Hand-over note after the visit to the packaging-machine builder

They want an own-brand brushless servo motor with a multi-turn encoder and two swivelling cable connectors, made for them under contract, 10,000 a year. It drives belts and indexing tables on cartoning machines. The axes are horizontal, so no brake.

**Output.** 2.1 N m at stall, 8.2 N m peak, 5,000 rpm, 860 W at the shaft. A belt pulls with 240 N at the middle of the shaft's end. The bearings should last 20,000 hours at full speed.

**Their drive.** 460 V three-phase, so about 650 V on its bus. It reads 128 sine and cosine periods a turn plus serial position, supplies 9 V to the encoder, and trips on a normally closed thermal contact.

**What it mates with.** IEC 60072: flange 70 mm square, pilot 60 j6 and 2.5 mm high, four M5 screws on a 75 mm circle, put in from the motor's side. Shaft end 11 k6 x 23 with a 4 x 4 x 16 key and an M4 end thread. Their cables have M23 plugs, 9-way for power and 17-way for signals. Each connector must turn by hand, so that its cable leaves toward the shaft, to its own side or to the rear.

**Room.** At most 190 mm behind the mounting face and 85 mm above the shaft's axis, whichever way the connectors point. At most 3.2 kg, since some motors ride on carriages.

**Surroundings.** Washdown, IP66 with the cables on. Air up to 40 °C, on a metal plate about 300 mm square.

**Service.** Their fitters want to change the shaft seal and the encoder without taking out the rotor.

**Cost.** 230 euros ex works, encoder and connectors included.

**The maker** builds small electric motors. Its press dies make one piece a stroke, and people who can wire well are scarce.

**Design reasoning**

**What the ratings ask**

At 5,000 rpm the shaft turns at 524 rad/s, so 860 W means 1.64 N m there; stall, at 2.1 N m, is the harder case for the copper. The generated voltage must stay under 650 V. The belt loads the front bearing more than its own pull, because it acts outside both bearings.

**Filling a 70 mm square with torque**

The rotor drives the shaft directly. The stator is 62 mm outside, with a 34 mm bore and a 76 mm stack. The bore encloses 69 cm³, so the shear at the gap is 2.1 / (2 x 69e-6) = 15 kPa at stall and 59 kPa at peak.

The main choice is how the copper gets in. A one-piece stator, wound by needle through narrow slots, fills perhaps 35% of the coil room. I choose a toothed star whose slots open outward. Each of the twelve coils is wound on its own bobbin, pushed over its tooth, and closed in by a shrunk-on yoke ring. Seventy turns of 0.45 mm wire are 11.1 mm² in 21.7 mm², or 51%. At 35% the same slots would turn 89 W of copper loss into 130 W. Lengthening that stack by the 20 mm that the brief leaves would still give about 100 W, with a quarter more magnet. The price of my choice is two lamination dies and more scrap, since the dies can't nest the pieces.

Four coils in series make a phase of 280 turns. I estimate 0.48 mWb a tooth, or 1.45 T in a tooth 4.4 mm wide.
- Voltage: 280 x 0.00048 x 2,094 x 1.73 = 487 V between lines.
- Torque: 1.5 x 4 x 0.134 x 2.8 A = 2.3 N m. Skew, at cos 15°, leaves 2.18, only 4% over the need on an estimated flux, so the hot magnets' flux and the saturation must be worked out before release.
- Heat: 1.5 x 2.8² x 5.3 ohms = 62 W cold, 89 W at 130 °C.

**A rotor that hardly cogs**

Eight poles on twelve teeth cog every 15 degrees. Two rows of magnets, 7.5 degrees apart, oppose each other's pull. They sit on flat-sided steel laminations, and turning half of these over gives the second row from one die. A 0.3 mm glass band backs up the glue and leaves 0.4 mm to the stator.

**Keeping 650 V off the iron**

The bobbins are PPS with 40% glass, moulded without a seam round the tooth. PEN film lines the slot floors, parts neighbouring coils and closes the slots; epoxy fills the rest. PET would be cheaper and cuts as cleanly, but it's good for only 130 °C, 10 K under the thermal trip. PEN is good for about 155.

Joining 24 wire ends by hand would use the scarce labour. One ring-shaped board on 24 pins links them, and its socket takes the three phase leads.

**A body in three lengths**

The housing is a 6063 extrusion between two die-cast A380 shields. In a cast housing the long screw holes would need draft if cored from one end: 1 degree over 108 mm takes 1.9 mm a side, where only 1.8 mm stands between them and the bore. Iron would add 149 cm³ x 4.5 g = 0.67 kg and break the mass limit. The profile also needs no large die, which serves the price.

Four M4 screws, 120 mm long, clamp the three pieces. At 1.6 N m each pulls about 2 kN; 8 kN x 0.15 x 33 mm holds 40 N m against 8.2. Round corner reliefs admit the customer's M5 screws. They leave 0.3 mm beside an 8.5 mm head, so a normal 10 mm washer doesn't fit, and only 0.8 mm of wall to the tie screws' holes.

Warm aluminium loosens its grip on the stator: 62 x 11.5e-6 x 90 K = 0.064 mm of the 0.08 mm shrink. A pin and the resin back it up.

**One bearing holds, the other floats**

The belt acts 26.35 mm outside the front bearing's middle, on a span of 108.5 mm. The front bearing carries 240 x 134.85 / 108.5 = 298 N. A 6001, rated about 5.1 kN, would last 17,000 hours at 5,000 rpm; a 6202, at 7.7 kN, lasts about 57,000, and still over 40,000 if the 75 N of its preload spring count in full.

The rear 6001 is clamped and the front one floats on a wave spring. Clamping the front would send about 0.1 mm of thermal growth into the encoder. Both are sealed, with C3 clearance for their press fit on a warm shaft.

The shaft is C45. At the key's inner end, counting only the 8.5 mm round under the keyway, peak torque gives 8,200 / 121 = 68 MPa in shear, before notch effects, against a shear yield above 170. Fatigue isn't shown: it needs a sum with reversing torque, the belt's bending and the keyway's notch.

**Connectors and encoder share the rear**

Above the stator only 3.8 mm of metal lies between core and outside, too little for leads or for the connectors' 6.2 mm threads. So both M23 units stand on the rear shield, 129.5 mm behind the face and 28 mm apart. Their rounded backs sweep 13.3 mm and clear each other by 1.4. Each swings 180 degrees outward, and its leads rise near the swivel's axis, so they mostly twist.

The encoder is a bought unit on a taper behind the rear bearing, held from turning by a spring tether. Phase leads, thermal switches and encoder all plug in; only the earth lead has a screwed lug.

**Keeping the washdown out**

O-rings seal both spigots, both connector flanges and both swivels; an FKM gasket squeezed from 2 to 1.6 mm seals the cover. A two-lip seal guards the shaft, and is changed from outside. Its land is induction-hardened to 55 HRC and then ground. A soft land would save a process and some grinding, but dirt reaches the lip from outside; the lip would groove soft steel, and a new one would leak there.

**What 10,000 a year pays for**

- Both shields and the rear cover are die-cast with draft; the shields' fits are turned afterwards.
- Stator laminations are stamped from M400-50A, rotor laminations from DC01, the bearing retainer from C45.
- Bobbins are moulded with two slides; films and gasket are cut by steel-rule dies.
- Tie screws are cold-headed with rolled threads; shaft and balance rings are turned. The shaft's seal land is hardened before it's ground.

Bearings, magnets, encoder, connectors, shaft seal and O-rings are bought.

**Closing it without bruising a bearing**

Pressing on the rear bearing may take an estimated 1.6 to 3.6 kN, while the front one should see no more than 1.9 kN along its axis. So the rotor stands with its tip on an anvil, and the potted stator in its housing is lowered over it on guide posts. Then the rear shield's 15.4 mm guide bore leaves the shaft's 15 mm neck 0.2 mm a side, half the running gap, so the magnets can't touch the stator. The rear bearing is pressed on by its inner ring, then come circlip, retainer and front shield. Connectors, encoder, cover, seal and key follow.

**Check against the brief**

- Stall and peak torque, 5,000 rpm, 860 W: to be tested. Peak needs an estimated 13.1 A.
- Drive: met on paper for signals, with the stated encoder signals, and three switches in series. Not shown for voltage: to the 487 V, under 650, the loaded winding's resistance and inductance add a share that is still to be calculated.
- Belt load and bearing life: met by calculation for fatigue, over 40,000 hours against 20,000. Not for grease, which loses half its life with each 15 K above 70 °C: both bearings have a high-temperature kind, whose life when hot must be settled with the bearings' maker, and is to be tested.
- Flange, pilot, shaft end, M23 plugs: met, with 70 mm square, M5 holes on 75, 60 j6 x 2.5, 11 k6 x 23, key 4 x 4 x 16, M4 end thread, 9 and 17 ways.
- Swivelling: met, 180 degrees each.
- Length: met, 165.5 mm, or 169.2 with the connectors turned back, of 190.
- Height above the axis: met, 76.7 mm of 85.
- Mass: met, about 2.6 to 2.7 kg of 3.2.
- IP66: to be tested. The gasket's land narrows to 1.75 mm at the cover's screws.
- 40 °C air: not yet met, and to be tested. I estimate 105 to 119 °C at the housing and 120 to 134 in the winding. Nitrile is good for about 100 °C and PET for 130, so all rubber, the bearings' seals too, is FKM, good for about 200, and the films are PEN. The link board is still ordinary FR4, good for about 130, and needs a grade that outlasts the trip. The encoder sits in the same heat, and many are good for only about 115 °C, so its limit must be checked. The case would burn a hand, so the machine needs a guard that lets air through. It will still hold some heat in, and 134 is only 6 K under the trip, so the test must be run with it on, and on the 300 mm plate.
- Service: met for the seal, which is changed from outside and runs on a hard land; to be tested for the encoder. It's reached with the rotor in place, but its hub sits on a self-holding taper and would need a puller. So the hub's screw hole is tapped M5. At 1.6 N m the M4 screw seats the hub with about 2 kN, and a clean taper lets go at less than that. An M5 screw at 2.5 N m pushes with 2.5 / (0.2 x 0.005) = 2,500 N, on a hardened 3 x 20 mm pin dropped into the shaft's end hole, and loads no bearing. The pin comes with each spare encoder. A new encoder's angle must also be stored again.
- 230 euros: not costed, and has to be. The extruded housing serves it; the FKM, the PEN, the bearings' grease, the hard land and the hub's thread don't.
- Own brand: not yet met. The model lacks a rating plate, whose wording the builder must be asked for.

**Next**

1. Settle the guard with the machine builder: its openings must keep the winding under the trip.
2. Settle the encoder's heat limit with its maker: it must stand the 119 °C that the housing may reach, and what the guard adds. The winding is 15 K hotter than the housing and trips at 140 °C, so that can make 125 °C.

The model that follows has neither, and both hold up its release.

design.py (build123d, millimetres) builds the pieces and their assembly, and ends with product, the parts list, where each made piece names the folder of its shop programs. Its other words: bodies: what moves as one, the first standing still; joins: how the copies of a body hold; joints: a tree, each at 0 in the pose drawn; holds_by: the pair that keeps a setting, or hand, or load; stops: copies that meet at the end of a range; cables: drawn only; order: each copy with the way it comes from, and how far; show: about six seconds of the product at work; stands: false if it is held, hung or bolted down; mounted: what a wall, door or bench holds; part_of: the larger machine; in_place: wound, tied or threaded where it sits; yearly: how many are made in a year; spec: the ratings, loads, sizes and flows of such a product; drives: what moves each axis; tools: tool points with their payload; tolerances: datums, sizes and fits that matter, by piece. Part 1 of 2:

FILE: design.py
"""Brushless servo motor, 70 mm flange, with a multi-turn encoder and two swivelling M23 connectors.

The motor's pieces are drawn along z, which runs rearward from the mounting face; y is up.
The connectors' pieces stand on z = 0 about their swivel axis, with the mouth toward -y.
"""

from functools import cache
from math import atan, cos, degrees, radians, sin, sqrt, tan

from build123d import *


# Flange, IEC 60072: 60 j6 pilot, four holes for M5 on a 75 circle
FLANGE, FLANGE_T, CORNER_R = 70, 9, 6
PILOT_D, PILOT_H = 60, 2.5
PILOT_J6, PILOT_POSITION = (-0.007, 0.012), 0.02
BOLT_CIRCLE, BOLT_HOLE = 75, 5.8
TIE_CIRCLE, TIE_ANGLE, TIE_LENGTH = 70, 30, 120
TIE_HOLE, TIE_SINK_D, TIE_SINK = 4.4, 7.8, 4.4
TIE_HEAD, TIE_SOCKET, TIE_SHANK, TIE_THREAD = (7, 4), (3, 2.2), 3.55, 14  # head as ISO 4762 M4
LENGTH = 165.5

# Housing
BODY, HOUSING_END = 69.6, 117
GROOVE_Y, GROOVE_MOUTH, GROOVE_FLOOR, GROOVE_DEPTH = 11.5, 7, 2.5, 3
RELIEF_AT, RELIEF_D, RELIEF_END, DIMPLE_D = 30, 19, 48.5, 3
RELIEF_BLEND, RELIEF_LIP = 1, 1
FRONT_SEAT, STATOR_D = 61, 62
PROFILE_BORE = 59.6  # as extruded

# A dowel clocks each shield to the housing, and a pin in the underside clocks the stator
DOWEL_ANGLE, DOWEL_D, DOWEL_L, DOWEL_PROUD, DOWEL_HOLE, DOWEL_DEPTH = 242, 2.5, 10, 4.5, 2.6, 6
KEY_PIN_ANGLE, KEY_PIN_D, KEY_PIN_L, KEY_PIN_Z, KEY_PIN_TIP, KEY_NOTCH_W, KEY_NOTCH_FLOOR = 270, 2, 4, 98, 30.2, 2.1, 30.1

# Fits and stock
SLIP, SHRINK, PRESS, BEARING_FIT, KEY_FIT, GLUE_GAP = 0.02, 0.08, 0.04, 0.01, 0.03, 0.05
DOWEL_FIT, FLOAT_FIT = 0.02, 0.02
PIN_FIT = 0.01  # light, since the bobbin's cheek is thin and brittle; the pins hold by their barbs
EDGE, BREAK, STOCK = 0.5, 0.3, 0.5
FLANGE_DRAFT, OUTER_DRAFT, INNER_DRAFT, BOSS_DRAFT, BOBBIN_DRAFT = 1, 0.7, 1.1, 2, 0.6

# Spigots and their O-rings
SPIGOT_H, SPIGOT_WALL = 4, 2.5
CORD, GLAND_W, GLAND_DEPTH, GLAND_LAND = 1.5, 2, 1.2, 0.6

# Bearings (bore, outside, width, inner ring's outside) and what locates them
FRONT_BEARING, FRONT_BEARING_Z = (15, 35, 11, 21.4), 9.5
REAR_BEARING, REAR_BEARING_Z = (12, 28, 8, 17.1), 119.5
SPRING_D, SPRING_BORE, SPRING_H, SPRING_T, SPRING_WAVES = 34.5, 28, 1.5, 0.4, 3
SHIM_D, SHIM_BORE, SHIM_T = 34.9, 25, 0.2
SPRING_SEAT = FRONT_BEARING_Z - SPRING_H - SHIM_T
CLIP_Z, CLIP_D, CLIP_T, CLIP_GROOVE = REAR_BEARING_Z + REAR_BEARING[2], 11.5, 1, 1.1
RETAINER_T, RETAINER_W, RETAINER_R, RETAINER_BORE, RETAINER_CIRCLE, RETAINER_HOLE = 3, 36, 6, 24, 36, 3.6
PROUD = 0.6  # the outer ring stands so far out of its hub that the stiff retainer bears on it alone, at any tolerance
GUIDE_BORE, GUIDE_END = 15.4, REAR_BEARING_Z - 0.5  # round the shaft's neck; it keeps the rotor off the stator until the bearing is in

# Shaft seal, DIN 3760 AS 15 x 24 x 5, against a shoulder; lead-ins (across, along) to ISO 6194-1
SEAL_D, SEAL_W, SEAL_STOP_D, SEAL_STOP_T = 24, 5, 20, 1
BORE_LEAD, LAND_LEAD = (0.3, 0.9), (1, 1.8)
SEAL_STOP = SPRING_SEAT - SEAL_STOP_T

# Inside of the front shield
FRONT_HUB_D, FRONT_HUB_END, FRONT_WEB, FRONT_RIBS, RIB_T, RIB_TOP = 40.5, 19.5, 0.5, 8, 2, 9
MOAT_R, MOAT_W, MOAT_FLOOR, CORED_D = 14.55, 1.8, 2.5, 4.4

# Rear shield and cover
SHIELD_END, SHIELD_WALL = 160.5, 3.2
PAD_Y, PAD_W, PAD_END = 35.5, 55, 143.5
BULKHEAD_Z, BULKHEAD_END, REAR_HUB_D, REAR_HUB_END, LIP_BORE = 117.1, 121, 34, CLIP_Z - PROUD, 24
BOSS_D, TIE_BOSS_D, TIE_BOSS_END, DOWEL_BOSS_END, RIB_Y, RIB_D = 6.5, 7.4, 131, 126, 29.8, 5
TETHER_CIRCLE, TETHER_ANGLE, POST_END = 47, 150, 134.1
EARTH_R, EARTH_ANGLE, LUG_ANGLE, LUG_T, WASHER_T = 25.5, 14, 90, 0.6, 0.4
POWER_WAY_D, FEEDBACK_WAY, WAY_DEPTH, WINDOW_PLAY = 15, (-12, 132.4, 9), 10, 1
BUSH_WALL, BUSH_L, BUSH_RIM, BUSH_RIM_T = 0.5, 5, 0.4, 0.8
CORNER_POST, CORNER_CORE_AT, CORNER_CORE_D, CORNER_CORE_L = 25.25, 29.9, 5.6, 22
COVER_PITCH, GASKET_T, GASKET_GAP, GASKET_WEB, NOTCH_R, STOP_R, LIP_H = 59, 2, 1.6, 3.1, 2.5, 2.3, 2
REAR_SIZE = BODY - 2 * (SHIELD_END - HOUSING_END) * tan(radians(OUTER_DRAFT))
MOUTH = REAR_SIZE - 2 * SHIELD_WALL

# Tapped holes (thread, core drill, thread's depth, drill's depth); each thread runs over 3.5 pitches past its screw
TIE_TAP, END_TAP = (4, 3.3, 10, 11.2), (4, 3.3, 12.5, 14.5)
COVER_TAP, POST_TAP, SEAT_TAP = (3, 2.5, 7, 8.5), (3, 2.5, 7.6, 9), (2.5, 2.05, 6.2, 7)

# Shaft, IEC 60072: 11 k6 x 23, key DIN 6885 A 4 x 4 x 16
SHAFT_D, SHAFT_TIP, SHAFT_SHOULDER, SEAL_LAND = 11 + BEARING_FIT, -22.7, 0.3, 14.95
KEY, KEY_L, KEY_FLOOR, KEY_Z, ROTOR_ANGLE = 4, 16, 3, -13.5, 200
COLLAR_D, CORE_SEAT, NECK_D = 20, 18, 15
TAPER_Z, TAPER_D, TAPER_L, TAPER = 131, 9.25, 8, 1 / 10
UNDERCUT_W, UNDERCUT, FILLET = 1.1, 0.2, 0.4
SHAFT_END = TAPER_Z + TAPER_L

# Stator: a toothed star, shrunk into a yoke ring
TEETH, BORE, YOKE_BORE, STACK_Z, STACK, SHEET, SHEETS = 12, 34, 57, 26, 76, 0.5, 150
TOOTH_W, TOOTH_TIP, SLOT_FLOOR, PUNCH_R, STAR_FIT, NOTCH_PLAY = 4.4, 28.9, 17.5, 0.25, 0.04, 0.05
HALF_SLOT = 180 / TEETH
SHEET_PITCH = STACK / SHEETS  # with its insulating film and bonding varnish
STACK_MIDDLE, STACK_END = STACK_Z + STACK / 2, STACK_Z + STACK

# Bobbins, coils and films; heights count from the stack's end, and pairs are (inner, outer)
WINDOW_W, WINDOW_L, BOBBIN_WALL, SADDLE_H, SADDLE_R, BOBBIN_R = 4.5, 76.4, 0.8, 1.1, 1, 0.25
CHEEK_IN, COIL_IN, COIL_OUT, CHEEK_OUT = 17.8, 18.7, 26.3, 28.35
COIL_H, COIL_R, CHEEK_H, CHEEK_R = (3.5, 5), (2.8, 4.6), (4.3, 5.4), (1, 2)
REST_W, REST_H, NOSE_W, NOSE_TIP_W, LINER_STOP = 2, 7, 4.2, 2.4, 17.25
FILM, STRIP_R, STRIP_L, STRIP_PLAY = 0.25, 1, 82, 0.1
LINER_W, CLOSURE_W, CLOSURE_AT, SEPARATOR_H = 4.4, 6, 28.05, (4, 5.6)
SEPARATOR_AT = SLOT_FLOOR + FILM + STRIP_PLAY  # the liner slides in under it
PIN_AT, PIN_PITCH, PIN_D, PIN_L, PIN_SUNK = 27.25, 4.8, 0.8, 6, 2.4
COIL_WIRE, COIL_END_AT, WRAP_H = 0.5, 25.2, 1.4
COIL_SLOPE = (COIL_H[1] - COIL_H[0]) / (COIL_OUT - COIL_IN)

# Link board, thermal switches, and the sockets that stand through the rear shield's bulkhead; sizes are (radial, across)
BOARD_D, BOARD_BORE, BOARD_T, PIN_HOLE, BOARD_PLAY = 60.4, 36, 1.2, 1.2, 0.5
PHASE_ANGLE, PHASE_AT, PHASE_SOCKET, PHASE_PITCH, PHASE_PIN = 45, 22, (5.4, 13.8), 4.2, 1
THERMAL_ANGLE, THERMAL_AT, THERMAL_SOCKET, THERMAL_PITCH = 120, 21.2, (3.6, 6.4), 2.5
SOCKET_WALL, SOCKET_FLOOR, SOCKET_END, PLUG_END, PLUG_KEY = 0.7, 115.5, 122, 128, (0.8, 1)
SWITCH_TEETH, SWITCH_AT, SWITCH_SIZE, TAIL_H, TAIL_PITCH = (3, 5, 7), 21.5, (4.5, 9, 2.4), 5.6, 1.2
LEAD_D, WIRE_D, SIGNAL_D = 1.6, 1, 0.8
BOARD_Z = STACK_END + REST_H

# The resin's two ends, as its mould leaves them
POTTING_BORE, POTTING_STEP, POTTING_FRONT, POTTING_FLOOR = 34.4, 44, 17.5, 21
POTTING_RIM, POTTING_CROWN_D, POTTING_END = 112.5, 56, 114

# Rotor: eight poles in two rows, skewed against cogging
POLES, SKEW, CORE_AF, CORE_SHEET = 8, 7.5, 26.6, 1
TAB_W, TAB_FLOOR, TAB_TIP, TAB_R, TAB_PLAY = 3, 7.8, 7.9, 0.4, 0.04
MAGNET_W, MAGNET_T, MAGNET_EDGE, BAND_T = 10.5, 3, 1.2, 0.3
RING_T, BALANCE_CIRCLE, BALANCE_HOLE = 3, 25.5, 2.5
ROTOR_D = CORE_AF + 2 * MAGNET_T
CORE_SHEETS = round(STACK / CORE_SHEET)

# Encoder
ENCODER_D, ENCODER_NECK_D, ENCODER_NECK_END, ENCODER_BASE_END, ENCODER_END = 36.5, 24.5, 140.5, 145.5, 160.5
TETHER_T, TETHER_H, TETHER_FRAME, TETHER_LEG_W, TETHER_PAD_H = 0.2, 5.5, (26.5, 36), 6.5, 1
TETHER_INNER, TETHER_OUTER, TETHER_HOLE = 13, 19.2, 3.4
HUB_D, HUB_END, HUB_SCREW, JACK_D = 13, 154.5, 25, 5  # the hub's hole is tapped M5, to jack it off the taper; the M4 screw passes through
DISC_D, DISC_Z, READER_Z, PLUG_ANGLE, PLUG_Z, PLUG_SIZE, PLUG_IN, PLUG_PITCH = 30, 146.5, 149, 120, 153.5, (8, 5.5, 3.5), 13, 1.25
ENCODER_Z = POST_END + TETHER_T

# Connectors: M23 x 1 angled receptacles, flange 25.7 square with holes 19.8 apart
SWIVEL_X, SWIVEL_Z, SWING = 14, 129.5, 180
BASE, BASE_PITCH, BASE_T, BASE_H, BASE_NOTCH = 25.7, 19.8, 3.5, 11.5, 2.9
ELBOW_D, ELBOW_H, ELBOW_BACK, ELBOW_FRONT, CREST_H, CREST_W, RIM_D = 25, 27.2, 13.3, 23.2, 13.7, 9, 25.8
LID_AT, LID_RIM, GRIP_RIB = 6, 0.3, 0.4
BARREL_D, BARREL_ROOT_D, MOUTH_D, BARREL_BORE, REACH = 23, 24.6, 22, 20, 39.7
POWER_PINS, POWER_PIN_R = (-10, 55, 125, 190), 6
BASE_BORE, STEM_D, STEM_BORE, STEM_Z, STEM_GLAND_Z, FACE_RING = 17, 20, 15, 4, 9, 19
SNAP_Z, SNAP_WIRE, SNAP_PRELOAD = 6, 0.8, 0.1
INSERT_BACK, INSERT_FACE, INSERT_STOP_D, CONTACT_TAIL, CONTACT_TIP, CRIMP_WALL = 18, 30, 19, 14, 38.5, 0.45
CHAMBER_D, CHAMBER_BORE, CHAMBER_MOUTH = 4.4, 3, 10.5  # round the phases' crimp barrels

# Where each lead lies in its bush, across and along the motor
POWER_LANES = ((2, 3.5), (0, 3.5), (-2, 3.5), (4, 2))  # U, V, W, earth
SWITCH_LANES = ((-0.5, -2.5), (-2, -1.5))
SIGNAL_LANES = ((2.5, 0.5), (1.5, 2.5), (1.5, 0), (0, 0), (2, -2.5), (0.5, -1), (-2, 2), (-3, 1))

MIN = (Align.CENTER, Align.CENTER, Align.MIN)
MAX = (Align.CENTER, Align.CENTER, Align.MAX)


def polar(r, angle):
    return r * cos(radians(angle)), r * sin(radians(angle))


def turned(point, angle):
    c, s = polar(1, angle)
    return point[0] * c - point[1] * s, point[0] * s + point[1] * c


def lean(height, angle):
    return height * tan(radians(angle))


def square_of(pitch):
    return [turned((pitch / 2, pitch / 2), 90 * k) for k in range(4)]


BOLTS = [polar(BOLT_CIRCLE / 2, 45 + 90 * k) for k in range(4)]
TIES = [polar(TIE_CIRCLE / 2, TIE_ANGLE + 90 * k) for k in range(4)]
RELIEFS = square_of(2 * RELIEF_AT)
EARS = [polar(RETAINER_CIRCLE / 2, 90 * k) for k in range(4)]
TETHERS = [polar(TETHER_CIRCLE / 2, TETHER_ANGLE + 180 * k) for k in range(2)]
EARTH = polar(EARTH_R, EARTH_ANGLE)
COVER_SCREWS = square_of(COVER_PITCH)
CORNER_CORES = square_of(2 * CORNER_CORE_AT)
SEAT_SCREWS = [(side * SWIVEL_X + x, SWIVEL_Z + z) for side in (1, -1) for x, z in square_of(BASE_PITCH)]
DOWEL = polar(TIE_CIRCLE / 2, DOWEL_ANGLE)
WAYS = [(SWIVEL_X, SWIVEL_Z, POWER_WAY_D), FEEDBACK_WAY]  # x, z, diameter
KEY_PIN = Rot(0, 0, KEY_PIN_ANGLE) * Pos(KEY_PIN_TIP, 0, KEY_PIN_Z) * Rot(0, 90, 0)
TOOTH_ANGLES = [2 * HALF_SLOT * k for k in range(TEETH)]
PINS = [turned((PIN_AT, side * PIN_PITCH / 2), a) for a in TOOTH_ANGLES for side in (-1, 1)]
LEADS = [turned((PHASE_AT, k * PHASE_PITCH), PHASE_ANGLE) for k in (-1, 0, 1)]
TAILS = [turned((THERMAL_AT, side * THERMAL_PITCH / 2), THERMAL_ANGLE) for side in (-1, 1)]
SOCKETS = [(PHASE_ANGLE, PHASE_AT, PHASE_SOCKET), (THERMAL_ANGLE, THERMAL_AT, THERMAL_SOCKET)]
BALANCE_HOLES = [polar(BALANCE_CIRCLE / 2, 360 / POLES * k) for k in range(POLES)]
THICK_CONTACTS = [polar(POWER_PIN_R, a) for a in POWER_PINS]
THIN_CONTACTS = [*(polar(6.5, a) for a in (230, 257, 283, 310)), (0, -2.5)]
FEEDBACK_CONTACTS = [*(polar(6.5, 90 + 360 / 11 * k) for k in range(11)), *(polar(3.3, 90 + 72 * k) for k in range(5)), (0, 0)]


# Sketches and cutters that several pieces share

def outline(corners, plane=Plane.XY):
    """A closed sketch through corners (x, y) or (x, y, radius)."""
    with BuildSketch(plane) as sketch:
        Polygon(*[c[:2] for c in corners], align=None)
        for radius in {c[2] for c in corners if len(c) > 2}:
            spots = [Vector(*c[:2]) for c in corners if c[2:] == (radius,)]
            fillet([v for v in sketch.vertices() if any((Vector(v) - s).length < 1e-4 for s in spots)], radius)
    return sketch.sketch


def half_section(*corners):
    """The sketch of a round piece, through corners (radius, z)."""
    return outline(corners, Plane.XZ)


def rounded_square(size, z, radius=None):
    """A section of the body; its corners keep the flange's centres unless a radius is given."""
    with BuildSketch(Plane.XY.offset(z)) as sketch:
        RectangleRounded(size, size, radius or CORNER_R - (FLANGE - size) / 2)
    return sketch.sketch


def tapped_hole(thread, core, thread_depth, depth):
    """A blind tapped hole, down from z = 0, with the drill's point."""
    with BuildPart() as hole:
        revolve(half_section((0, 0), (thread / 2, 0), (thread / 2, -thread_depth), (core / 2, -thread_depth),
                             (core / 2, -depth), (0, -depth - lean(core / 2, 31))))
    return hole.part


def drilled_hole(d, depth):
    """A blind hole, down from z = 0, with the drill's point."""
    with BuildPart() as hole:
        revolve(half_section((0, 0), (d / 2, 0), (d / 2, -depth), (0, -depth - lean(d / 2, 31))))
    return hole.part


def boss(d, top):
    """A boss on the rear shield's bulkhead, d across at its top, with draft and a fillet at its root."""
    root = d / 2 + lean(top - BULKHEAD_END, 1.5)
    with BuildPart() as cone:
        revolve(half_section((0, BULKHEAD_END - 1), (root + 0.7, BULKHEAD_END - 1), (root + 0.7, BULKHEAD_END), (root, BULKHEAD_END, 0.6), (d / 2, top), (0, top)))
    return cone.part


def spigot_outside(seat, face, way):
    """Corners of a spigot from its root on the joint face to its tip, with the O-ring's groove."""
    r = (seat - SLIP) / 2
    steps = [(r, 0), (r, GLAND_LAND), (seat / 2 - GLAND_DEPTH, GLAND_LAND), (seat / 2 - GLAND_DEPTH, GLAND_LAND + GLAND_W),
             (r, GLAND_LAND + GLAND_W), (r, SPIGOT_H - EDGE), (r - EDGE, SPIGOT_H)]
    return [(x, face + way * z) for x, z in steps]


# Body

def front_pocket(inner, outer, top):
    """What the die takes out between two ribs of the front shield; inner and outer are its radii at z = top."""
    with BuildPart() as pocket:
        with BuildSketch(Plane.XY.offset(top)) as sector:
            Polygon((0, 0), (FLANGE, 0), polar(FLANGE, 360 / FRONT_RIBS), align=None)
            Circle(outer, mode=Mode.INTERSECT)
            Circle(inner, mode=Mode.SUBTRACT)
            with PolarLocations(0, FRONT_RIBS):
                Rectangle(FLANGE, RIB_T, align=(Align.MIN, Align.CENTER), mode=Mode.SUBTRACT)
            fillet(sector.vertices(), 1.6)
        extrude(amount=FRONT_WEB - top, taper=BOSS_DRAFT)
        fillet(pocket.edges().group_by(Axis.Z)[0], 1.2)
    return pocket.part


@cache
def front_casting():
    """The front shield as it leaves the die, parted at the flange's rear face."""
    front, rear, tip = -PILOT_H - STOCK, FLANGE_T + STOCK, FLANGE_T + SPIGOT_H + STOCK
    spigot, wall, hub = FRONT_SEAT / 2 + STOCK, FRONT_SEAT / 2 - SPIGOT_WALL, FRONT_HUB_D / 2
    seat, seal, end = FRONT_BEARING[1] / 2 - STOCK, SEAL_D / 2 - STOCK, FRONT_HUB_END + STOCK
    with BuildPart() as casting:
        loft([rounded_square(FLANGE - 2 * lean(rear + STOCK, FLANGE_DRAFT), -STOCK), rounded_square(FLANGE, rear)])
        revolve(half_section((0, front), (PILOT_D / 2 + STOCK, front), (PILOT_D / 2 + STOCK + 0.2, -STOCK, 0.6), (spigot + 1.5, -STOCK),
                             (spigot + 1.5, rear), (spigot + 0.2, rear, 0.6), (spigot, tip), (hub + 1, tip), (hub + 1, end), (0, end)))
        # The room between hub and spigot: a ring down to the ribs, and a pocket between each two of them
        revolve(half_section((hub, end), (hub + lean(end - RIB_TOP, BOSS_DRAFT), RIB_TOP, 0.6),
                             (wall - lean(tip - RIB_TOP, BOSS_DRAFT), RIB_TOP, 0.6), (wall, tip), (wall, end)), mode=Mode.SUBTRACT)
        top = RIB_TOP + 1
        pocket = front_pocket(hub + lean(end - top, BOSS_DRAFT) + 0.1, wall - lean(tip - top, BOSS_DRAFT) - 0.1, top)
        with PolarLocations(0, FRONT_RIBS):
            add(pocket, mode=Mode.SUBTRACT)
        # Cored bores, which meet at the seal's shoulder, with a moat round the seal's sleeve
        floor, moat = SPRING_SEAT + STOCK, MOAT_W / 2 + lean(SPRING_SEAT - MOAT_FLOOR, BOSS_DRAFT)
        stop, eye = SEAL_STOP - STOCK, SEAL_STOP_D / 2 - STOCK
        revolve(half_section((0, front), (seal, front), (seal - lean(stop - front, BOSS_DRAFT), stop, 0.5), (eye - 0.1, stop), (eye, floor, 0.5),
                             (MOAT_R - moat, floor, 0.5), (MOAT_R - MOAT_W / 2, MOAT_FLOOR, 0.8), (MOAT_R + MOAT_W / 2, MOAT_FLOOR, 0.8),
                             (MOAT_R + moat, floor), (seat - lean(end - floor, BOSS_DRAFT), floor, 0.5), (seat, end), (0, end)), mode=Mode.SUBTRACT)
        # Cored holes: those that are drilled to size, and three blind ones that thin the flange
        blind = [turned(DOWEL, angle) for angle in (90, 180, 270)]
        for spots, d, bottom in ((BOLTS, BOLT_HOLE - 0.6, -STOCK), (TIES, TIE_HOLE - 0.6, -STOCK), (blind, CORED_D, 2),
                                 ([DOWEL], DOWEL_HOLE - 0.6, FLANGE_T - DOWEL_DEPTH)):
            with Locations(*[(x, y, bottom) for x, y in spots]):
                Cone(d / 2 - lean(rear - bottom, BOSS_DRAFT), d / 2, rear - bottom, align=MIN, mode=Mode.SUBTRACT)
    return casting.part


def make_front_shield():
    seat, seal, pilot, end = FRONT_BEARING[1] / 2 + FLOAT_FIT / 2, SEAL_D / 2, PILOT_D / 2, FRONT_HUB_END
    with BuildPart() as shield:
        add(front_casting())
        # Turned from both sides: pilot and mounting face, joint face and spigot, bearing seat, seal bore and the shoulder between them
        revolve(half_section((seal + BORE_LEAD[0], -PILOT_H), (pilot - EDGE, -PILOT_H), (pilot, EDGE - PILOT_H), (pilot, 0), (FLANGE, 0), (FLANGE, FLANGE_T),
                             *spigot_outside(FRONT_SEAT, FLANGE_T, 1), (FRONT_HUB_D / 2 + 2, FLANGE_T + SPIGOT_H), (FRONT_HUB_D / 2 + 2, end),
                             (seat + EDGE, end), (seat, end - EDGE), (seat, SPRING_SEAT), (SEAL_STOP_D / 2, SPRING_SEAT), (SEAL_STOP_D / 2, SEAL_STOP),
                             (seal, SEAL_STOP), (seal, BORE_LEAD[1] - PILOT_H)), mode=Mode.INTERSECT)
        mounting_face = shield.faces().filter_by(Plane.XY).filter_by_position(Axis.Z, -0.1, 0.1)[0]
        chamfer(mounting_face.outer_wire().edges(), BREAK)
        with Locations(*BOLTS):
            Hole(BOLT_HOLE / 2)
        with Locations(*TIES):
            Hole(TIE_HOLE / 2)
            Cylinder(TIE_SINK_D / 2, TIE_SINK, align=MIN, mode=Mode.SUBTRACT)
        with Locations((*DOWEL, FLANGE_T)):
            add(drilled_hole(DOWEL_HOLE, DOWEL_DEPTH), mode=Mode.SUBTRACT)
    return shield.part


def housing_outline():
    """Corners of the extruded section: a rounded square with two grooves in each side."""
    half, radius = BODY / 2, CORNER_R - (FLANGE - BODY) / 2
    groove = [(half, -GROOVE_MOUTH / 2, 0.5), (half - GROOVE_DEPTH, -GROOVE_FLOOR / 2, 0.5),
              (half - GROOVE_DEPTH, GROOVE_FLOOR / 2, 0.5), (half, GROOVE_MOUTH / 2, 0.5)]
    side = [(half, -half, radius), *((x, y + at, r) for at in (-GROOVE_Y, GROOVE_Y) for x, y, r in groove), (half, half, radius)]
    return side + [(-x, -y, r) for x, y, r in side]


def relief_lip():
    """The centre of the round that blunts the first relief's edge on the side x; it stands 0.1 out of that side."""
    x = BODY / 2 + 0.1 - RELIEF_LIP
    return x, RELIEF_AT - sqrt((RELIEF_D / 2 + RELIEF_LIP) ** 2 - (x - RELIEF_AT) ** 2)


def corner_relief():
    """What the cutter takes from one corner: a round pocket with blunt lips and a blend at its floor."""
    (x, y), share = relief_lip(), RELIEF_D / (RELIEF_D + 2 * RELIEF_LIP)
    side, touch, far = (x + RELIEF_LIP, y), (RELIEF_AT + (x - RELIEF_AT) * share, RELIEF_AT + (y - RELIEF_AT) * share), BODY
    with BuildPart() as relief:
        with BuildSketch():
            with BuildLine():
                Polyline(side, (side[0], y - 3), (far, y - 3), (far, far), (y - 3, far), (y - 3, side[0]), side[::-1])
                RadiusArc(side[::-1], touch[::-1], RELIEF_LIP)
                RadiusArc(touch[::-1], touch, -RELIEF_D / 2)
                RadiusArc(touch, side, RELIEF_LIP)
            make_face()
        extrude(amount=RELIEF_END)
        fillet(relief.edges().group_by(Axis.Z)[-1], RELIEF_BLEND)
    return relief.part


def make_housing():
    front, rear = FRONT_SEAT / 2, STATOR_D / 2
    with BuildPart() as housing:
        extrude(outline(housing_outline(), Plane.XY.offset(FLANGE_T)), amount=HOUSING_END - FLANGE_T)
        with Locations(*TIES):
            Cylinder(TIE_HOLE / 2, HOUSING_END, align=MIN, mode=Mode.SUBTRACT)
        # The stator goes in from the rear, down to the step in the bore
        revolve(half_section((0, FLANGE_T), (front + EDGE, FLANGE_T), (front, FLANGE_T + EDGE), (front, STACK_Z), (rear, STACK_Z),
                             (rear, HOUSING_END - EDGE), (rear + EDGE, HOUSING_END), (0, HOUSING_END)), mode=Mode.SUBTRACT)
        # Corner reliefs for the heads of the M5 mounting screws
        with PolarLocations(0, 4):
            add(corner_relief(), mode=Mode.SUBTRACT)
        with Locations(*[(x, y, RELIEF_END) for x, y in RELIEFS]):
            Cone(DIMPLE_D / 2, 0, lean(DIMPLE_D / 2, 31), align=MIN, mode=Mode.SUBTRACT)
        # Reamed for the two dowels and the stator's pin
        with Locations(Location((*DOWEL, FLANGE_T), (180, 0, 0)), (*DOWEL, HOUSING_END)):
            add(drilled_hole(DOWEL_D - DOWEL_FIT, DOWEL_DEPTH), mode=Mode.SUBTRACT)
        with Locations(KEY_PIN):
            Cylinder((KEY_PIN_D - DOWEL_FIT) / 2, 2 * KEY_PIN_L, align=MIN, mode=Mode.SUBTRACT)
    return housing.part


def socket_window(angle, radius, size, z, play):
    """An opening round one of the stator's two sockets."""
    with BuildSketch(Plane.XY.offset(z)) as sketch:
        with Locations(polar(radius, angle)):
            RectangleRounded(size[0] + 2 * play, size[1] + 2 * play, play + 0.5, rotation=angle)
    return sketch.sketch


@cache
def rear_casting():
    """The rear shield as it leaves the die, parted at its joint face."""
    front, rear, tip = HOUSING_END - STOCK, SHIELD_END + STOCK, HOUSING_END - SPIGOT_H - STOCK
    spigot, wall = STATOR_D / 2 + STOCK, STATOR_D / 2 - SPIGOT_WALL - STOCK
    seat, guide, floor = REAR_BEARING[1] / 2 - STOCK, GUIDE_BORE / 2 - STOCK, REAR_BEARING_Z + STOCK
    slope = lean(STOCK, OUTER_DRAFT)
    with BuildPart() as room:
        loft([rounded_square(MOUTH - 2 * lean(SHIELD_END - BULKHEAD_END, INNER_DRAFT), BULKHEAD_END, 2),
              rounded_square(MOUTH + 2 * lean(STOCK, INNER_DRAFT), rear, 3)])
        # Corner posts for the cover screws
        for x, y in square_of(2 * CORNER_POST + 20):
            loft([Pos(x, y) * rounded_square(20 + 2 * grow, z, BOSS_D / 2 + grow)
                  for z, grow in ((front, lean(rear - front, INNER_DRAFT)), (rear, 0))], mode=Mode.SUBTRACT)
        upright = room.edges().filter_by(lambda edge: edge.length > rear - BULKHEAD_END - 1 and edge.bounding_box().size.Z > 1)
        fillet(upright.filter_by(lambda edge: max(abs(edge.center().X), abs(edge.center().Y)) > CORNER_POST + BOSS_D / 2 + 1), 1)
        fillet(room.edges().group_by(Axis.Z)[0], 0.8)
        # What stands on the bulkhead: hub, screw bosses, posts for encoder and earth, ribs under the connector screws
        for spots, d, end in (([(0, 0)], REAR_HUB_D, REAR_HUB_END), (EARS, BOSS_D, REAR_HUB_END - EDGE), ([*TETHERS, EARTH], BOSS_D, POST_END + STOCK),
                              (TIES, TIE_BOSS_D, TIE_BOSS_END), ([DOWEL], TIE_BOSS_D, DOWEL_BOSS_END),
                              ([(x, RIB_Y) for x in sorted({x for x, z in SEAT_SCREWS})], RIB_D, PAD_END)):
            with Locations(*spots):
                add(boss(d, end), mode=Mode.SUBTRACT)
    with BuildPart() as casting:
        loft([rounded_square(BODY + 2 * slope, front), rounded_square(REAR_SIZE - 2 * slope, rear)])
        # Seat for the connectors
        top, drop = PAD_Y + STOCK, lean(PAD_END - front, OUTER_DRAFT)
        loft([outline([(-x, BODY / 2 - 2), (x, BODY / 2 - 2), (x, y), (-x, y)], Plane.XY.offset(z))
              for x, y, z in ((PAD_W / 2, top + drop, front), (PAD_W / 2 - drop, top, PAD_END))])
        revolve(half_section((wall - 1.5, HOUSING_END), (wall - 1.5, front), (wall - 0.3, front, 0.6), (wall, tip), (spigot, tip),
                             (spigot + 0.2, front, 0.6), (spigot + 1.5, front), (spigot + 1.5, HOUSING_END)))
        add(max(room.solids(), key=lambda s: s.volume), mode=Mode.SUBTRACT)
        # The bearing's seat is cored from the rear; the guide bore and the sockets' windows from the front
        revolve(half_section((0, front), (guide, front), (guide - 0.2, floor), (seat - 0.4, floor, 0.6), (seat, REAR_HUB_END), (0, REAR_HUB_END)),
                mode=Mode.SUBTRACT)
        for socket in SOCKETS:
            loft([socket_window(*socket, front, WINDOW_PLAY + 0.3), socket_window(*socket, BULKHEAD_END, WINDOW_PLAY)], mode=Mode.SUBTRACT)
        # The corner posts are cored out from the joint face
        with Locations(*[(x, y, front) for x, y in CORNER_CORES]):
            Cone(CORNER_CORE_D / 2, CORNER_CORE_D / 2 - lean(CORNER_CORE_L, 1.5), CORNER_CORE_L, align=MIN, mode=Mode.SUBTRACT)
    return casting.part


def make_rear_shield():
    seat, wall, guide = REAR_BEARING[1] / 2 + BEARING_FIT / 2, STATOR_D / 2 - SPIGOT_WALL, GUIDE_BORE / 2
    with BuildPart() as shield:
        add(rear_casting())
        # Turned from the front: joint face, spigot, bulkhead and guide bore; from the rear: the bearing's seat and shoulder
        revolve(half_section((FLANGE, SHIELD_END), (FLANGE, HOUSING_END), *spigot_outside(STATOR_D, HOUSING_END, -1),
                             (wall, HOUSING_END - SPIGOT_H), (wall, BULKHEAD_Z), (guide + EDGE, BULKHEAD_Z), (guide, BULKHEAD_Z + EDGE),
                             (guide, GUIDE_END), (LIP_BORE / 2, GUIDE_END), (LIP_BORE / 2, REAR_BEARING_Z), (seat, REAR_BEARING_Z),
                             (seat, REAR_HUB_END - EDGE), (seat + EDGE, REAR_HUB_END), (seat + EDGE, SHIELD_END)), mode=Mode.INTERSECT)
        split(bisect_by=Plane.ZX.offset(PAD_Y), keep=Keep.BOTTOM)
        with Locations(*[Location((x, y, HOUSING_END), (180, 0, 0)) for x, y in TIES]):
            add(tapped_hole(*TIE_TAP), mode=Mode.SUBTRACT)
        with Locations(*[(x, y, HOUSING_END) for x, y in EARS]):
            Cylinder(1.5, REAR_HUB_END - HOUSING_END, align=MIN, mode=Mode.SUBTRACT)
        with Locations(Location((*DOWEL, HOUSING_END), (180, 0, 0))):
            add(drilled_hole(DOWEL_HOLE, DOWEL_DEPTH), mode=Mode.SUBTRACT)
        with Locations(*[(x, y, SHIELD_END) for x, y in COVER_SCREWS]):
            add(tapped_hole(*COVER_TAP), mode=Mode.SUBTRACT)
        # The posts are spot-faced and left bare, for the tether and the earth lug
        with Locations(*[(x, y, POST_END) for x, y in (*TETHERS, EARTH)]):
            Cylinder(BOSS_D / 2 + STOCK, 2 * STOCK, align=MIN, mode=Mode.SUBTRACT)
            add(tapped_hole(*POST_TAP), mode=Mode.SUBTRACT)
        with Locations(*[Location((x, PAD_Y, z), (-90, 0, 0)) for x, z in SEAT_SCREWS]):
            add(tapped_hole(*SEAT_TAP), mode=Mode.SUBTRACT)
        for x, z, d in WAYS:
            with Locations(Location((x, PAD_Y, z), (-90, 0, 0))):
                Cylinder(d / 2, WAY_DEPTH, align=MAX, mode=Mode.SUBTRACT)
    return shield.part


@cache
def cover_casting():
    """The rear cover as it leaves the die, parted at its sealing face."""
    face, lip = SHIELD_END + GASKET_GAP, MOUTH / 2 - 0.2
    with BuildPart() as casting:
        loft([rounded_square(REAR_SIZE, face), rounded_square(REAR_SIZE - 2 * lean(LENGTH - face, BOSS_DRAFT), LENGTH)])
        fillet(casting.edges().group_by(Axis.Z)[-1], 0.8)
        # A lip centres it in the shield, and its corners bear on the shield, which limits the gasket's squeeze
        revolve(half_section((lip + 1, face + 1), (lip + 1, face), (lip, face, 0.5), (lip - 0.1, SHIELD_END - LIP_H + EDGE),
                             (lip - 0.6, SHIELD_END - LIP_H), (lip - 1.8, SHIELD_END - LIP_H), (lip - 2.1, face, 1), (lip - 4, face), (lip - 4, face + 1)))
        with BuildSketch(Plane.XY.offset(SHIELD_END)):
            with Locations(*square_of(COVER_PITCH - 2 * STOP_R + 20)):
                RectangleRounded(20, 20, STOP_R)
            add(rounded_square(REAR_SIZE, 0), mode=Mode.INTERSECT)
        extrude(amount=GASKET_GAP)
    return casting.part


def make_rear_cover():
    with BuildPart() as cover:
        add(cover_casting())
        with Locations(*[(x, y, LENGTH) for x, y in COVER_SCREWS]):
            CounterSinkHole(1.7, 3.4, LENGTH - SHIELD_END, 90)
    return cover.part


def gasket_edge(inset):
    """Corners of the gasket, which passes inside the four screws; inset 0 is its outside."""
    half, step = REAR_SIZE / 2 - inset, COVER_PITCH / 2 - NOTCH_R - inset
    corner = [(half, step, 0.5), (step, step, NOTCH_R + inset), (step, half, 0.5)]
    return [(*turned(c, 90 * k), c[2]) for k in range(4) for c in corner]


def make_cover_gasket():
    with BuildPart() as gasket:
        extrude(outline(gasket_edge(0)), amount=GASKET_T)
        extrude(outline(gasket_edge(GASKET_WEB)), amount=GASKET_T, mode=Mode.SUBTRACT)
    return gasket.part


def retainer_outline():
    """Corners of the bearing retainer: a square standing on its tips, with a screw in each; the plugs pass its sides."""
    return [(*polar(RETAINER_W / sqrt(2), 90 * k), RETAINER_R) for k in range(4)]


def make_bearing_retainer():
    with BuildPart() as retainer:
        extrude(outline(retainer_outline()), amount=RETAINER_T)
        Hole(RETAINER_BORE / 2)
        with Locations(*EARS):
            Hole(RETAINER_HOLE / 2)
    return retainer.part


def make_tie_screw():
    """A long M4 socket screw; the shank stays at the size of the rolled thread's blank."""
    (head, high), shank = TIE_HEAD, TIE_SHANK / 2
    with BuildPart() as screw:
        revolve(half_section((0, -TIE_LENGTH), (2, -TIE_LENGTH), (2, TIE_THREAD - TIE_LENGTH), (shank, TIE_THREAD - TIE_LENGTH),
                             (shank, 0, 0.2), (head / 2, 0, 0.2), (head / 2, high, 0.4), (0, high)))
        with BuildSketch(Plane.XY.offset(high)):
            RegularPolygon(TIE_SOCKET[0] / 2, 6, major_radius=False)
        extrude(amount=-TIE_SOCKET[1], mode=Mode.SUBTRACT)
    return screw.part


# Stator

def star_outline():
    """Corners of the star: twelve parallel teeth, joined by thin bridges under the flat floors of the slots."""
    half = TOOTH_W / 2
    root = SLOT_FLOOR / cos(radians(HALF_SLOT)) - lean(half, HALF_SLOT)
    return [(*turned(c, a), PUNCH_R) for a in TOOTH_ANGLES for c in ((root, -half), (TOOTH_TIP, -half), (TOOTH_TIP, half), (root, half))]


def make_star_lamination():
    with BuildPart() as star:
        extrude(outline(star_outline()), amount=SHEET)
        Hole(BORE / 2)
    return star.part


def yoke_notch(angle):
    """Corners of the notch that takes one tooth tip: tight on its floor, free at its flanks."""
    back, floor, half = YOKE_BORE / 2 - 1.5, TOOTH_TIP - STAR_FIT / 2, TOOTH_W / 2 + NOTCH_PLAY
    return [(*turned(c, angle), PUNCH_R) for c in ((back, -half), (floor, -half), (floor, half), (back, half))]


def key_notch():
    """Corners of the notch that runs down over the housing's pin."""
    out, half = STATOR_D / 2 + 0.7, KEY_NOTCH_W / 2
    return [(*turned(c, KEY_PIN_ANGLE), PUNCH_R) for c in ((KEY_NOTCH_FLOOR, -half), (out, -half), (out, half), (KEY_NOTCH_FLOOR, half))]


def make_yoke_lamination():
    with BuildPart() as yoke:
        Cylinder((STATOR_D + SHRINK) / 2, SHEET, align=MIN)
        Hole(YOKE_BORE / 2)
        for notch in (*map(yoke_notch, TOOTH_ANGLES), key_notch()):
            extrude(outline(notch), amount=SHEET, mode=Mode.SUBTRACT)
    return yoke.part


def half_width(x):
    """Half the width that the tooth along x has between two separators."""
    return lean(x, HALF_SLOT) - FILM / 2 / cos(radians(HALF_SLOT))


def coil_height(x):
    return COIL_H[0] + COIL_SLOPE * (x - COIL_IN)


@cache
def bobbin_window():
    """The opening for the tooth; it widens toward the side where the tooth enters."""
    with BuildPart() as window:
        with BuildSketch(Plane.YZ.offset(CHEEK_OUT)):
            RectangleRounded(WINDOW_W, WINDOW_L, BOBBIN_R)
        extrude(amount=CHEEK_IN - CHEEK_OUT, taper=-BOBBIN_DRAFT)
    return window.part


def cheek(inner, outer, height, radius):
    """One flange of the bobbin, between two radii; its faces and ends lean away from the parting at y = 0."""
    half, wide = STACK / 2 + height, half_width(outer)
    near, far = inner + lean(half_width(inner), BOBBIN_DRAFT), outer - lean(wide, BOBBIN_DRAFT)
    with BuildPart() as flange:
        extrude(outline([(inner, 0), (near, -half_width(near)), (far, -half_width(far)), (outer, 0), (far, half_width(far)), (near, half_width(near))]), amount=half, both=True)
        end = half - lean(wide, FLANGE_DRAFT)
        extrude(outline([(0, half), (-wide, end, radius), (-wide, -end, radius), (0, -half), (wide, -end, radius), (wide, end, radius)], Plane.YZ),
                amount=outer, mode=Mode.INTERSECT)
    return flange.part


def liner_stop():
    """A lip under the rear end of the inner cheek; the slot liners are pushed in from the front until they meet it."""
    middle, wide = STRIP_L / 2, half_width(COIL_IN)
    edge = middle + lean(wide, BOBBIN_DRAFT)
    with BuildPart() as lip:
        add(cheek(LINER_STOP, COIL_IN, CHEEK_H[0], CHEEK_R[0]))
        extrude(outline([(0, middle), (-wide, edge), (-wide, -STACK), (wide, -STACK), (wide, edge)], Plane.YZ), amount=COIL_IN, mode=Mode.SUBTRACT)
    return lip.part


def saddle(x):
    """The outline that the first layer of wire lies on."""
    with BuildSketch(Plane.YZ.offset(x)) as sketch:
        RectangleRounded(WINDOW_W + 2 * BOBBIN_WALL, STACK + 2 * SADDLE_H, SADDLE_R)
    return sketch.sketch


def nose(foot, tip):
    """The point on a bobbin's outer cheek that leads the yoke's notch onto the tooth."""
    with BuildPart() as point:
        extrude(outline([(PIN_AT, foot), (TOOTH_TIP - STRIP_PLAY, foot), (CHEEK_OUT + STRIP_PLAY / 2, tip), (PIN_AT, tip)], Plane.XZ), amount=NOSE_W, both=True)
        extrude(outline([(-NOSE_W / 2, foot), (NOSE_W / 2, foot), (NOSE_TIP_W / 2, tip), (-NOSE_TIP_W / 2, tip)], Plane.YZ), amount=TOOTH_TIP, mode=Mode.INTERSECT)
    return point.part


@cache
def make_tooth_insulator():
    """A one-piece bobbin, wound on a spindle and then pushed over the tooth that lies along x; its middle is at z = 0."""
    top = STACK / 2 + CHEEK_H[1]
    with BuildPart() as bobbin:
        add(cheek(COIL_OUT, CHEEK_OUT + EDGE, CHEEK_H[1], CHEEK_R[1]))
        # The rest keeps the link board above the wire's ends
        with Locations((COIL_OUT + EDGE, 0, top - EDGE)):
            Box(CHEEK_OUT - COIL_OUT, REST_W, REST_H - CHEEK_H[1] + EDGE, align=(Align.MIN, Align.CENTER, Align.MIN))
        Cylinder(CHEEK_OUT, 2 * STACK, mode=Mode.INTERSECT)
        # Each edge has half the recess that holds a slot closure
        with PolarLocations(CLOSURE_AT + EDGE, 2, start_angle=-HALF_SLOT, angular_range=4 * HALF_SLOT):
            Box(2 * EDGE, CLOSURE_W + 2 * STRIP_PLAY, STRIP_L + 2 * STRIP_PLAY, mode=Mode.SUBTRACT)
        add(nose(WINDOW_L / 2, top - EDGE))
        add(cheek(CHEEK_IN, COIL_IN, CHEEK_H[0], CHEEK_R[0]))
        extrude(saddle(COIL_IN - BREAK), amount=COIL_OUT - COIL_IN + 2 * BREAK)
        fillet(bobbin.edges(Select.NEW), BOBBIN_R)
        add(liner_stop())
        add(bobbin_window(), mode=Mode.SUBTRACT)
        with Locations(*[(x, y, top) for x, y in PINS[:2]]):
            Cylinder((PIN_D - PIN_FIT) / 2, PIN_SUNK, align=MAX, mode=Mode.SUBTRACT)
    return bobbin.part


def film_strip(corners):
    with BuildPart() as strip:
        extrude(outline(corners), amount=FILM)
    return strip.part


def strip_outline(width, left=STRIP_L, right=STRIP_L):
    """Corners of a strip of film, with the lengths of its two sides."""
    return [(x * width / 2, y * length / 2, STRIP_R) for x, y, length in ((1, -1, right), (1, 1, right), (-1, 1, left), (-1, -1, left))]


def separator_outline():
    return strip_outline(CLOSURE_AT - SEPARATOR_AT, *(STACK + 2 * h for h in SEPARATOR_H))


# Liner and closure lap the seam between two bobbins, so that the way from wire to iron is over 3 mm; the separator outreaches both coils
@cache
def make_slot_liner():
    return film_strip(strip_outline(LINER_W))


@cache
def make_phase_separator():
    return film_strip(separator_outline())


@cache
def make_slot_closure():
    return film_strip(strip_outline(CLOSURE_W))


@cache
def coil_end(x, y):
    """The start or finish of a coil, wrapped round the pin at x, y."""
    top, wrap, bore = STACK / 2 + coil_height(COIL_END_AT) - COIL_WIRE, STACK / 2 + (CHEEK_H[1] + REST_H) / 2, (PIN_D + GLUE_GAP) / 2
    with BuildPart() as wire:
        with BuildLine() as end:
            FilletPolyline((COIL_END_AT, y, top), (COIL_END_AT, y, wrap), (x, y, wrap), radius=COIL_WIRE)
        with BuildSketch(Plane((COIL_END_AT, y, top))):
            Circle(COIL_WIRE / 2)
        sweep(path=end.wire())
        with Locations((x, y, wrap)):
            Cylinder(bore + COIL_WIRE, WRAP_H)
            Cylinder(bore, WRAP_H, mode=Mode.SUBTRACT)
    return wire.part


@cache
def make_coil():
    """The winding on its bobbin: 70 turns in layers of 15, 14, 15, 14, 8 and 4, in a room of 21.7 mm2 a side that would hold 82."""
    with BuildPart() as coil:
        for x, radius in zip((COIL_IN, COIL_OUT), COIL_R):
            with BuildSketch(Plane.YZ.offset(x)):
                RectangleRounded(2 * half_width(x), STACK + 2 * coil_height(x), radius)
        loft(ruled=True)
        extrude(saddle(COIL_IN), amount=COIL_OUT - COIL_IN, mode=Mode.SUBTRACT)
        fillet([edge for face in coil.faces().filter_by(Plane.YZ) for edge in face.inner_wires()[0].edges()], COIL_WIRE / 2)
        add([coil_end(*pin) for pin in PINS[:2]])
    return coil.part


@cache
def make_coil_pin():
    with BuildPart() as pin:
        Cylinder(PIN_D / 2, PIN_L, align=MIN)
    return pin.part


def board_blank():
    """The link board's outline, with the notch that passes the thermal switches' socket."""
    with BuildSketch() as sketch:
        Circle(BOARD_D / 2)
        Circle(BOARD_BORE / 2, mode=Mode.SUBTRACT)
        with Locations(polar(THERMAL_AT + THERMAL_SOCKET[0] / 2 + BOARD_PLAY - THERMAL_SOCKET[0], THERMAL_ANGLE)):
            RectangleRounded(2 * THERMAL_SOCKET[0], THERMAL_SOCKET[1] + 2 * BOARD_PLAY, 1, rotation=THERMAL_ANGLE, mode=Mode.SUBTRACT)
    return sketch.sketch


def make_link_board():
    with BuildPart() as board:
        extrude(board_blank(), amount=BOARD_T)
        with Locations(*PINS, *LEADS):
            Hole(PIN_HOLE / 2)
    return board.part


@cache
def make_stator_plug(angle, radius, socket):
    """The keyed plug in one of the stator's sockets; its contacts and latch aren't drawn"""
    thick, wide = (size - 2 * SOCKET_WALL for size in socket)
    with BuildPart() as plug:
        with BuildSketch(Plane.XY.offset(SOCKET_FLOOR)):
            with PolarLocations(radius, 1, start_angle=angle):
                Rectangle(thick, wide)
                with Locations((thick / 2, wide / 4)):
                    Rectangle(*PLUG_KEY)
        extrude(amount=PLUG_END - SOCKET_FLOOR)
    return plug.part


def socket_body(angle, radius, size, foot):
    with BuildPart() as socket:
        with BuildSketch(Plane.XY.offset(foot)):
            with PolarLocations(radius, 1, start_angle=angle):
                RectangleRounded(*size, BREAK)
        extrude(amount=SOCKET_END - foot)
        add(make_stator_plug(angle, radius, size), mode=Mode.SUBTRACT)
    return socket.part


@cache
def make_phase_socket():
    """It stands on the link board, soldered by its three pins."""
    with BuildPart() as socket:
        add(socket_body(*SOCKETS[0], BOARD_Z + BOARD_T))
        with Locations(*[(x, y, BOARD_Z + BOARD_T) for x, y in LEADS]):
            Cylinder(PHASE_PIN / 2, BOARD_T + 0.8, align=MAX)
    return socket.part

@cache
def make_thermal_switch():
    """Three thermostats in series, one on a coil of each phase, with their leads and socket."""
    first, last = (TOOTH_ANGLES[SWITCH_TEETH[k]] for k in (0, -1))
    with BuildPart() as switch:
        for tooth in SWITCH_TEETH:
            with Locations(Rot(0, 0, TOOTH_ANGLES[tooth]) * Pos(SWITCH_AT, 0, STACK_END + coil_height(SWITCH_AT)) * Rot(0, -degrees(atan(COIL_SLOPE)), 0)):
                Box(*SWITCH_SIZE, align=MIN)
        for side in (-1, 1):
            with BuildSketch(Plane.XZ.rotated((0, 0, first))):
                with Locations((THERMAL_AT + side * TAIL_PITCH / 2, STACK_END + TAIL_H)):
                    Circle(WIRE_D / 2)
            revolve(revolution_arc=last - first)
        add(socket_body(*SOCKETS[1], STACK_END + TAIL_H - WIRE_D))
    return switch.part


COILS = [Rot(0, 0, a) * Pos(0, 0, STACK_MIDDLE) for a in TOOTH_ANGLES]
SLOTS = [Rot(0, 0, a + HALF_SLOT) * Pos(0, 0, STACK_MIDDLE) for a in TOOTH_ANGLES]
LINERS = [slot * Pos(SLOT_FLOOR, 0) * Rot(0, 90, 90) for slot in SLOTS]
SEPARATORS = [slot * Pos((SEPARATOR_AT + CLOSURE_AT) / 2, FILM / 2) * Rot(90, 0, 0) for slot in SLOTS]
CLOSURES = [slot * Pos(CLOSURE_AT, 0) * Rot(0, 90, 90) for slot in SLOTS]
COIL_PINS = [Pos(x, y, STACK_END + CHEEK_H[1] - PIN_SUNK) for x, y in PINS]


@cache
def winding():
    """All that the resin flows round; what it fills between the coils' corners isn't drawn"""
    span = (COIL_IN - STRIP_PLAY, COIL_OUT + STRIP_PLAY)
    with BuildPart() as room:
        extrude(outline([(x, side * (half_width(x) + FILM / 4)) for side in (-1, 1) for x in span[::-side]]), amount=STACK, both=True)
        extrude(outline([(x, side * (STACK / 2 + coil_height(x))) for side in (-1, 1) for x in (CHEEK_IN, CHEEK_OUT)[::-side]], Plane.XZ),
                amount=STACK, both=True, mode=Mode.INTERSECT)
    sets = ((COILS, make_tooth_insulator()), (COILS, bobbin_window()), (COILS, room.part), (LINERS, make_slot_liner()),
            (SEPARATORS, make_phase_separator()), (CLOSURES, make_slot_closure()))
    return [place * piece for places, piece in sets for place in places]


def make_front_potting():
    inside = winding()
    with BuildPart() as potting:
        revolve(half_section((POTTING_BORE / 2, STACK_Z), (POTTING_BORE / 2, POTTING_FLOOR), (POTTING_STEP / 2, POTTING_FLOOR),
                             (POTTING_STEP / 2 + 1, POTTING_FRONT), (FRONT_SEAT / 2, POTTING_FRONT), (FRONT_SEAT / 2, STACK_Z)))
        add(inside, mode=Mode.SUBTRACT)
    return max(potting.solids(), key=lambda s: s.volume)


def make_rear_potting():
    """It covers the pins by 3 mm, and steps down under the shield's spigot."""
    inside = [*winding(), make_thermal_switch(), make_phase_socket(), *(place * make_coil_pin() for place in COIL_PINS),
              *(place * coil_end(*pin) for place in COILS for pin in PINS[:2])]
    with BuildPart() as potting:
        revolve(half_section((POTTING_BORE / 2, STACK_END), (STATOR_D / 2, STACK_END), (STATOR_D / 2, POTTING_RIM), (POTTING_CROWN_D / 2, POTTING_RIM),
                             (POTTING_CROWN_D / 2 - BREAK, POTTING_END), (POTTING_BORE / 2, POTTING_END)))
        add(inside, mode=Mode.SUBTRACT)
        extrude(Pos(0, 0, BOARD_Z) * board_blank(), amount=BOARD_T, mode=Mode.SUBTRACT)
    return max(potting.solids(), key=lambda s: s.volume)


# Rotor

# The shaft's ground seats: diameter, from, to
OUTPUT_SEAT = (SHAFT_D, SHAFT_TIP, SHAFT_SHOULDER)
SEAL_SEAT = (SEAL_LAND, SHAFT_SHOULDER, FRONT_BEARING_Z - 1)
FRONT_JOURNAL = (FRONT_BEARING[0] + BEARING_FIT, FRONT_BEARING_Z - 1, FRONT_BEARING_Z + FRONT_BEARING[2])
CORE_JOURNAL = (CORE_SEAT, STACK_Z - RING_T, STACK_END + RING_T)
REAR_JOURNAL = (REAR_BEARING[0] + BEARING_FIT, REAR_BEARING_Z, TAPER_Z)


def make_shaft():
    def undercut(d, z, way):
        return [(d / 2, z + way * UNDERCUT_W), (d / 2 - UNDERCUT, z + way * UNDERCUT_W), (d / 2 - UNDERCUT, z)][::-way]

    def lead_in(d, z, way):
        return [(d / 2 - EDGE, z), (d / 2, z + way * EDGE)][::way]

    front, rear, core_end = FRONT_JOURNAL[0], REAR_JOURNAL[0], CORE_JOURNAL[2]
    with BuildPart() as shaft:
        revolve(half_section(
            (0, SHAFT_TIP), *lead_in(SHAFT_D, SHAFT_TIP, 1), (SHAFT_D / 2, SHAFT_SHOULDER, FILLET),
            (SEAL_LAND / 2 - LAND_LEAD[0], SHAFT_SHOULDER), (SEAL_LAND / 2, SHAFT_SHOULDER + LAND_LEAD[1]),
            (SEAL_LAND / 2, SEAL_SEAT[2]), (front / 2, SEAL_SEAT[2]), *undercut(front, FRONT_JOURNAL[2], -1),
            (COLLAR_D / 2, FRONT_JOURNAL[2]), (COLLAR_D / 2, CORE_JOURNAL[1]), *undercut(CORE_SEAT, CORE_JOURNAL[1], 1),
            *lead_in(CORE_SEAT, core_end, -1), (NECK_D / 2, core_end, FILLET),
            (NECK_D / 2, REAR_BEARING_Z - BREAK), (NECK_D / 2 - BREAK, REAR_BEARING_Z), *undercut(rear, REAR_BEARING_Z, 1),
            (rear / 2, CLIP_Z), (CLIP_D / 2, CLIP_Z), (CLIP_D / 2, CLIP_Z + CLIP_GROOVE), (rear / 2, CLIP_Z + CLIP_GROOVE),  # DIN 471 groove
            *lead_in(rear, TAPER_Z, -1), (TAPER_D / 2, TAPER_Z, FILLET), ((TAPER_D - TAPER * TAPER_L) / 2, SHAFT_END), (0, SHAFT_END)))
        with Locations(Location((0, 0, SHAFT_TIP), (180, 0, 0)), (0, 0, SHAFT_END)):
            add(tapped_hole(*END_TAP), mode=Mode.SUBTRACT)
        # Keyways: a closed one for the output key, an open one for the laminations' tabs
        with BuildSketch(Plane.ZX.offset(KEY_FLOOR)):
            with Locations((KEY_Z, 0)):
                SlotCenterToCenter(KEY_L - KEY, KEY - KEY_FIT)  # P9
        extrude(amount=KEY, mode=Mode.SUBTRACT)
        with BuildSketch(Plane.ZX.offset(TAB_FLOOR)):
            with Locations(((STACK_Z + core_end + TAB_W) / 2, 0)):
                SlotCenterToCenter(core_end + TAB_W - STACK_Z, TAB_W)
        extrude(amount=TAB_W, mode=Mode.SUBTRACT)
    return shaft.part


def core_outline():
    """Corners of the rotor's octagon. It stands half the skew off the tab, so that a lamination turned over gives the other row."""
    return [(*polar(CORE_AF / 2 / cos(radians(180 / POLES)), SKEW / 2 + 360 / POLES * (k + 0.5)), 0.5) for k in range(POLES)]


def make_rotor_lamination():
    with BuildPart() as lamination:
        extrude(outline(core_outline()), amount=CORE_SHEET)
        Hole((CORE_SEAT + TAB_PLAY) / 2)
        with BuildSketch():
            with Locations((0, TAB_TIP)):
                RectangleRounded(TAB_W - TAB_PLAY, 2, TAB_R, align=(Align.CENTER, Align.MIN))
        extrude(amount=CORE_SHEET)
    return lamination.part


def make_magnet():
    """A loaf with thinned edges, flat side down on the x = 0 plane."""
    half = MAGNET_W / 2
    with BuildPart() as magnet:
        with BuildSketch():
            with BuildLine():
                Polyline((MAGNET_EDGE, half), (0, half), (0, -half), (MAGNET_EDGE, -half))
                ThreePointArc((MAGNET_EDGE, -half), (MAGNET_T, 0), (MAGNET_EDGE, half))
            make_face()
        extrude(amount=STACK / 2)
    return magnet.part


def make_ring(outside, bore, height):
    with BuildPart() as ring:
        Cylinder(outside / 2, height, align=MIN)
        Hole(bore / 2)
    return ring.part


def make_band():
    return make_ring(ROTOR_D + 2 * BAND_T, ROTOR_D, STACK + 2 * RING_T)


def make_balance_ring():
    bore, outside = (CORE_SEAT - PRESS) / 2, ROTOR_D / 2
    with BuildPart() as ring:
        revolve(half_section((bore + BREAK, 0), (outside - BREAK, 0), (outside, BREAK), (outside, RING_T - BREAK), (outside - BREAK, RING_T),
                             (bore + BREAK, RING_T), (bore, RING_T - BREAK), (bore, BREAK)))
        with Locations(*BALANCE_HOLES):
            Hole(BALANCE_HOLE / 2)
    return ring.part


# Standard parts

def make_inner_ring(bore, outside, width, shoulder):
    return make_ring(shoulder, bore, width)


def make_outer_ring(bore, outside, width, shoulder):
    """With its balls and seals."""
    inside = shoulder / 2 + 0.05
    with BuildPart() as ring:
        revolve(half_section((inside, 0.3), (outside / 2 - 2.5, 0.3), (outside / 2 - 2.5, 0), (outside / 2, 0, 0.3), (outside / 2, width, 0.3),
                             (outside / 2 - 2.5, width), (outside / 2 - 2.5, width - 0.3), (inside, width - 0.3)))
    return ring.part


def make_cap_screw(d, length, head, socket):
    with BuildPart() as screw:
        revolve(half_section((0, -length), (0.39 * d, -length), (d / 2, 0.12 * d - length), (d / 2, 0), (head / 2, 0),
                             (head / 2, 0.9 * d), (head / 2 - 0.1 * d, d), (0, d)))
        with BuildSketch(Plane.XY.offset(d)):
            RegularPolygon(socket / 2, 6, major_radius=False)
        extrude(amount=-0.55 * d, mode=Mode.SUBTRACT)
    return screw.part
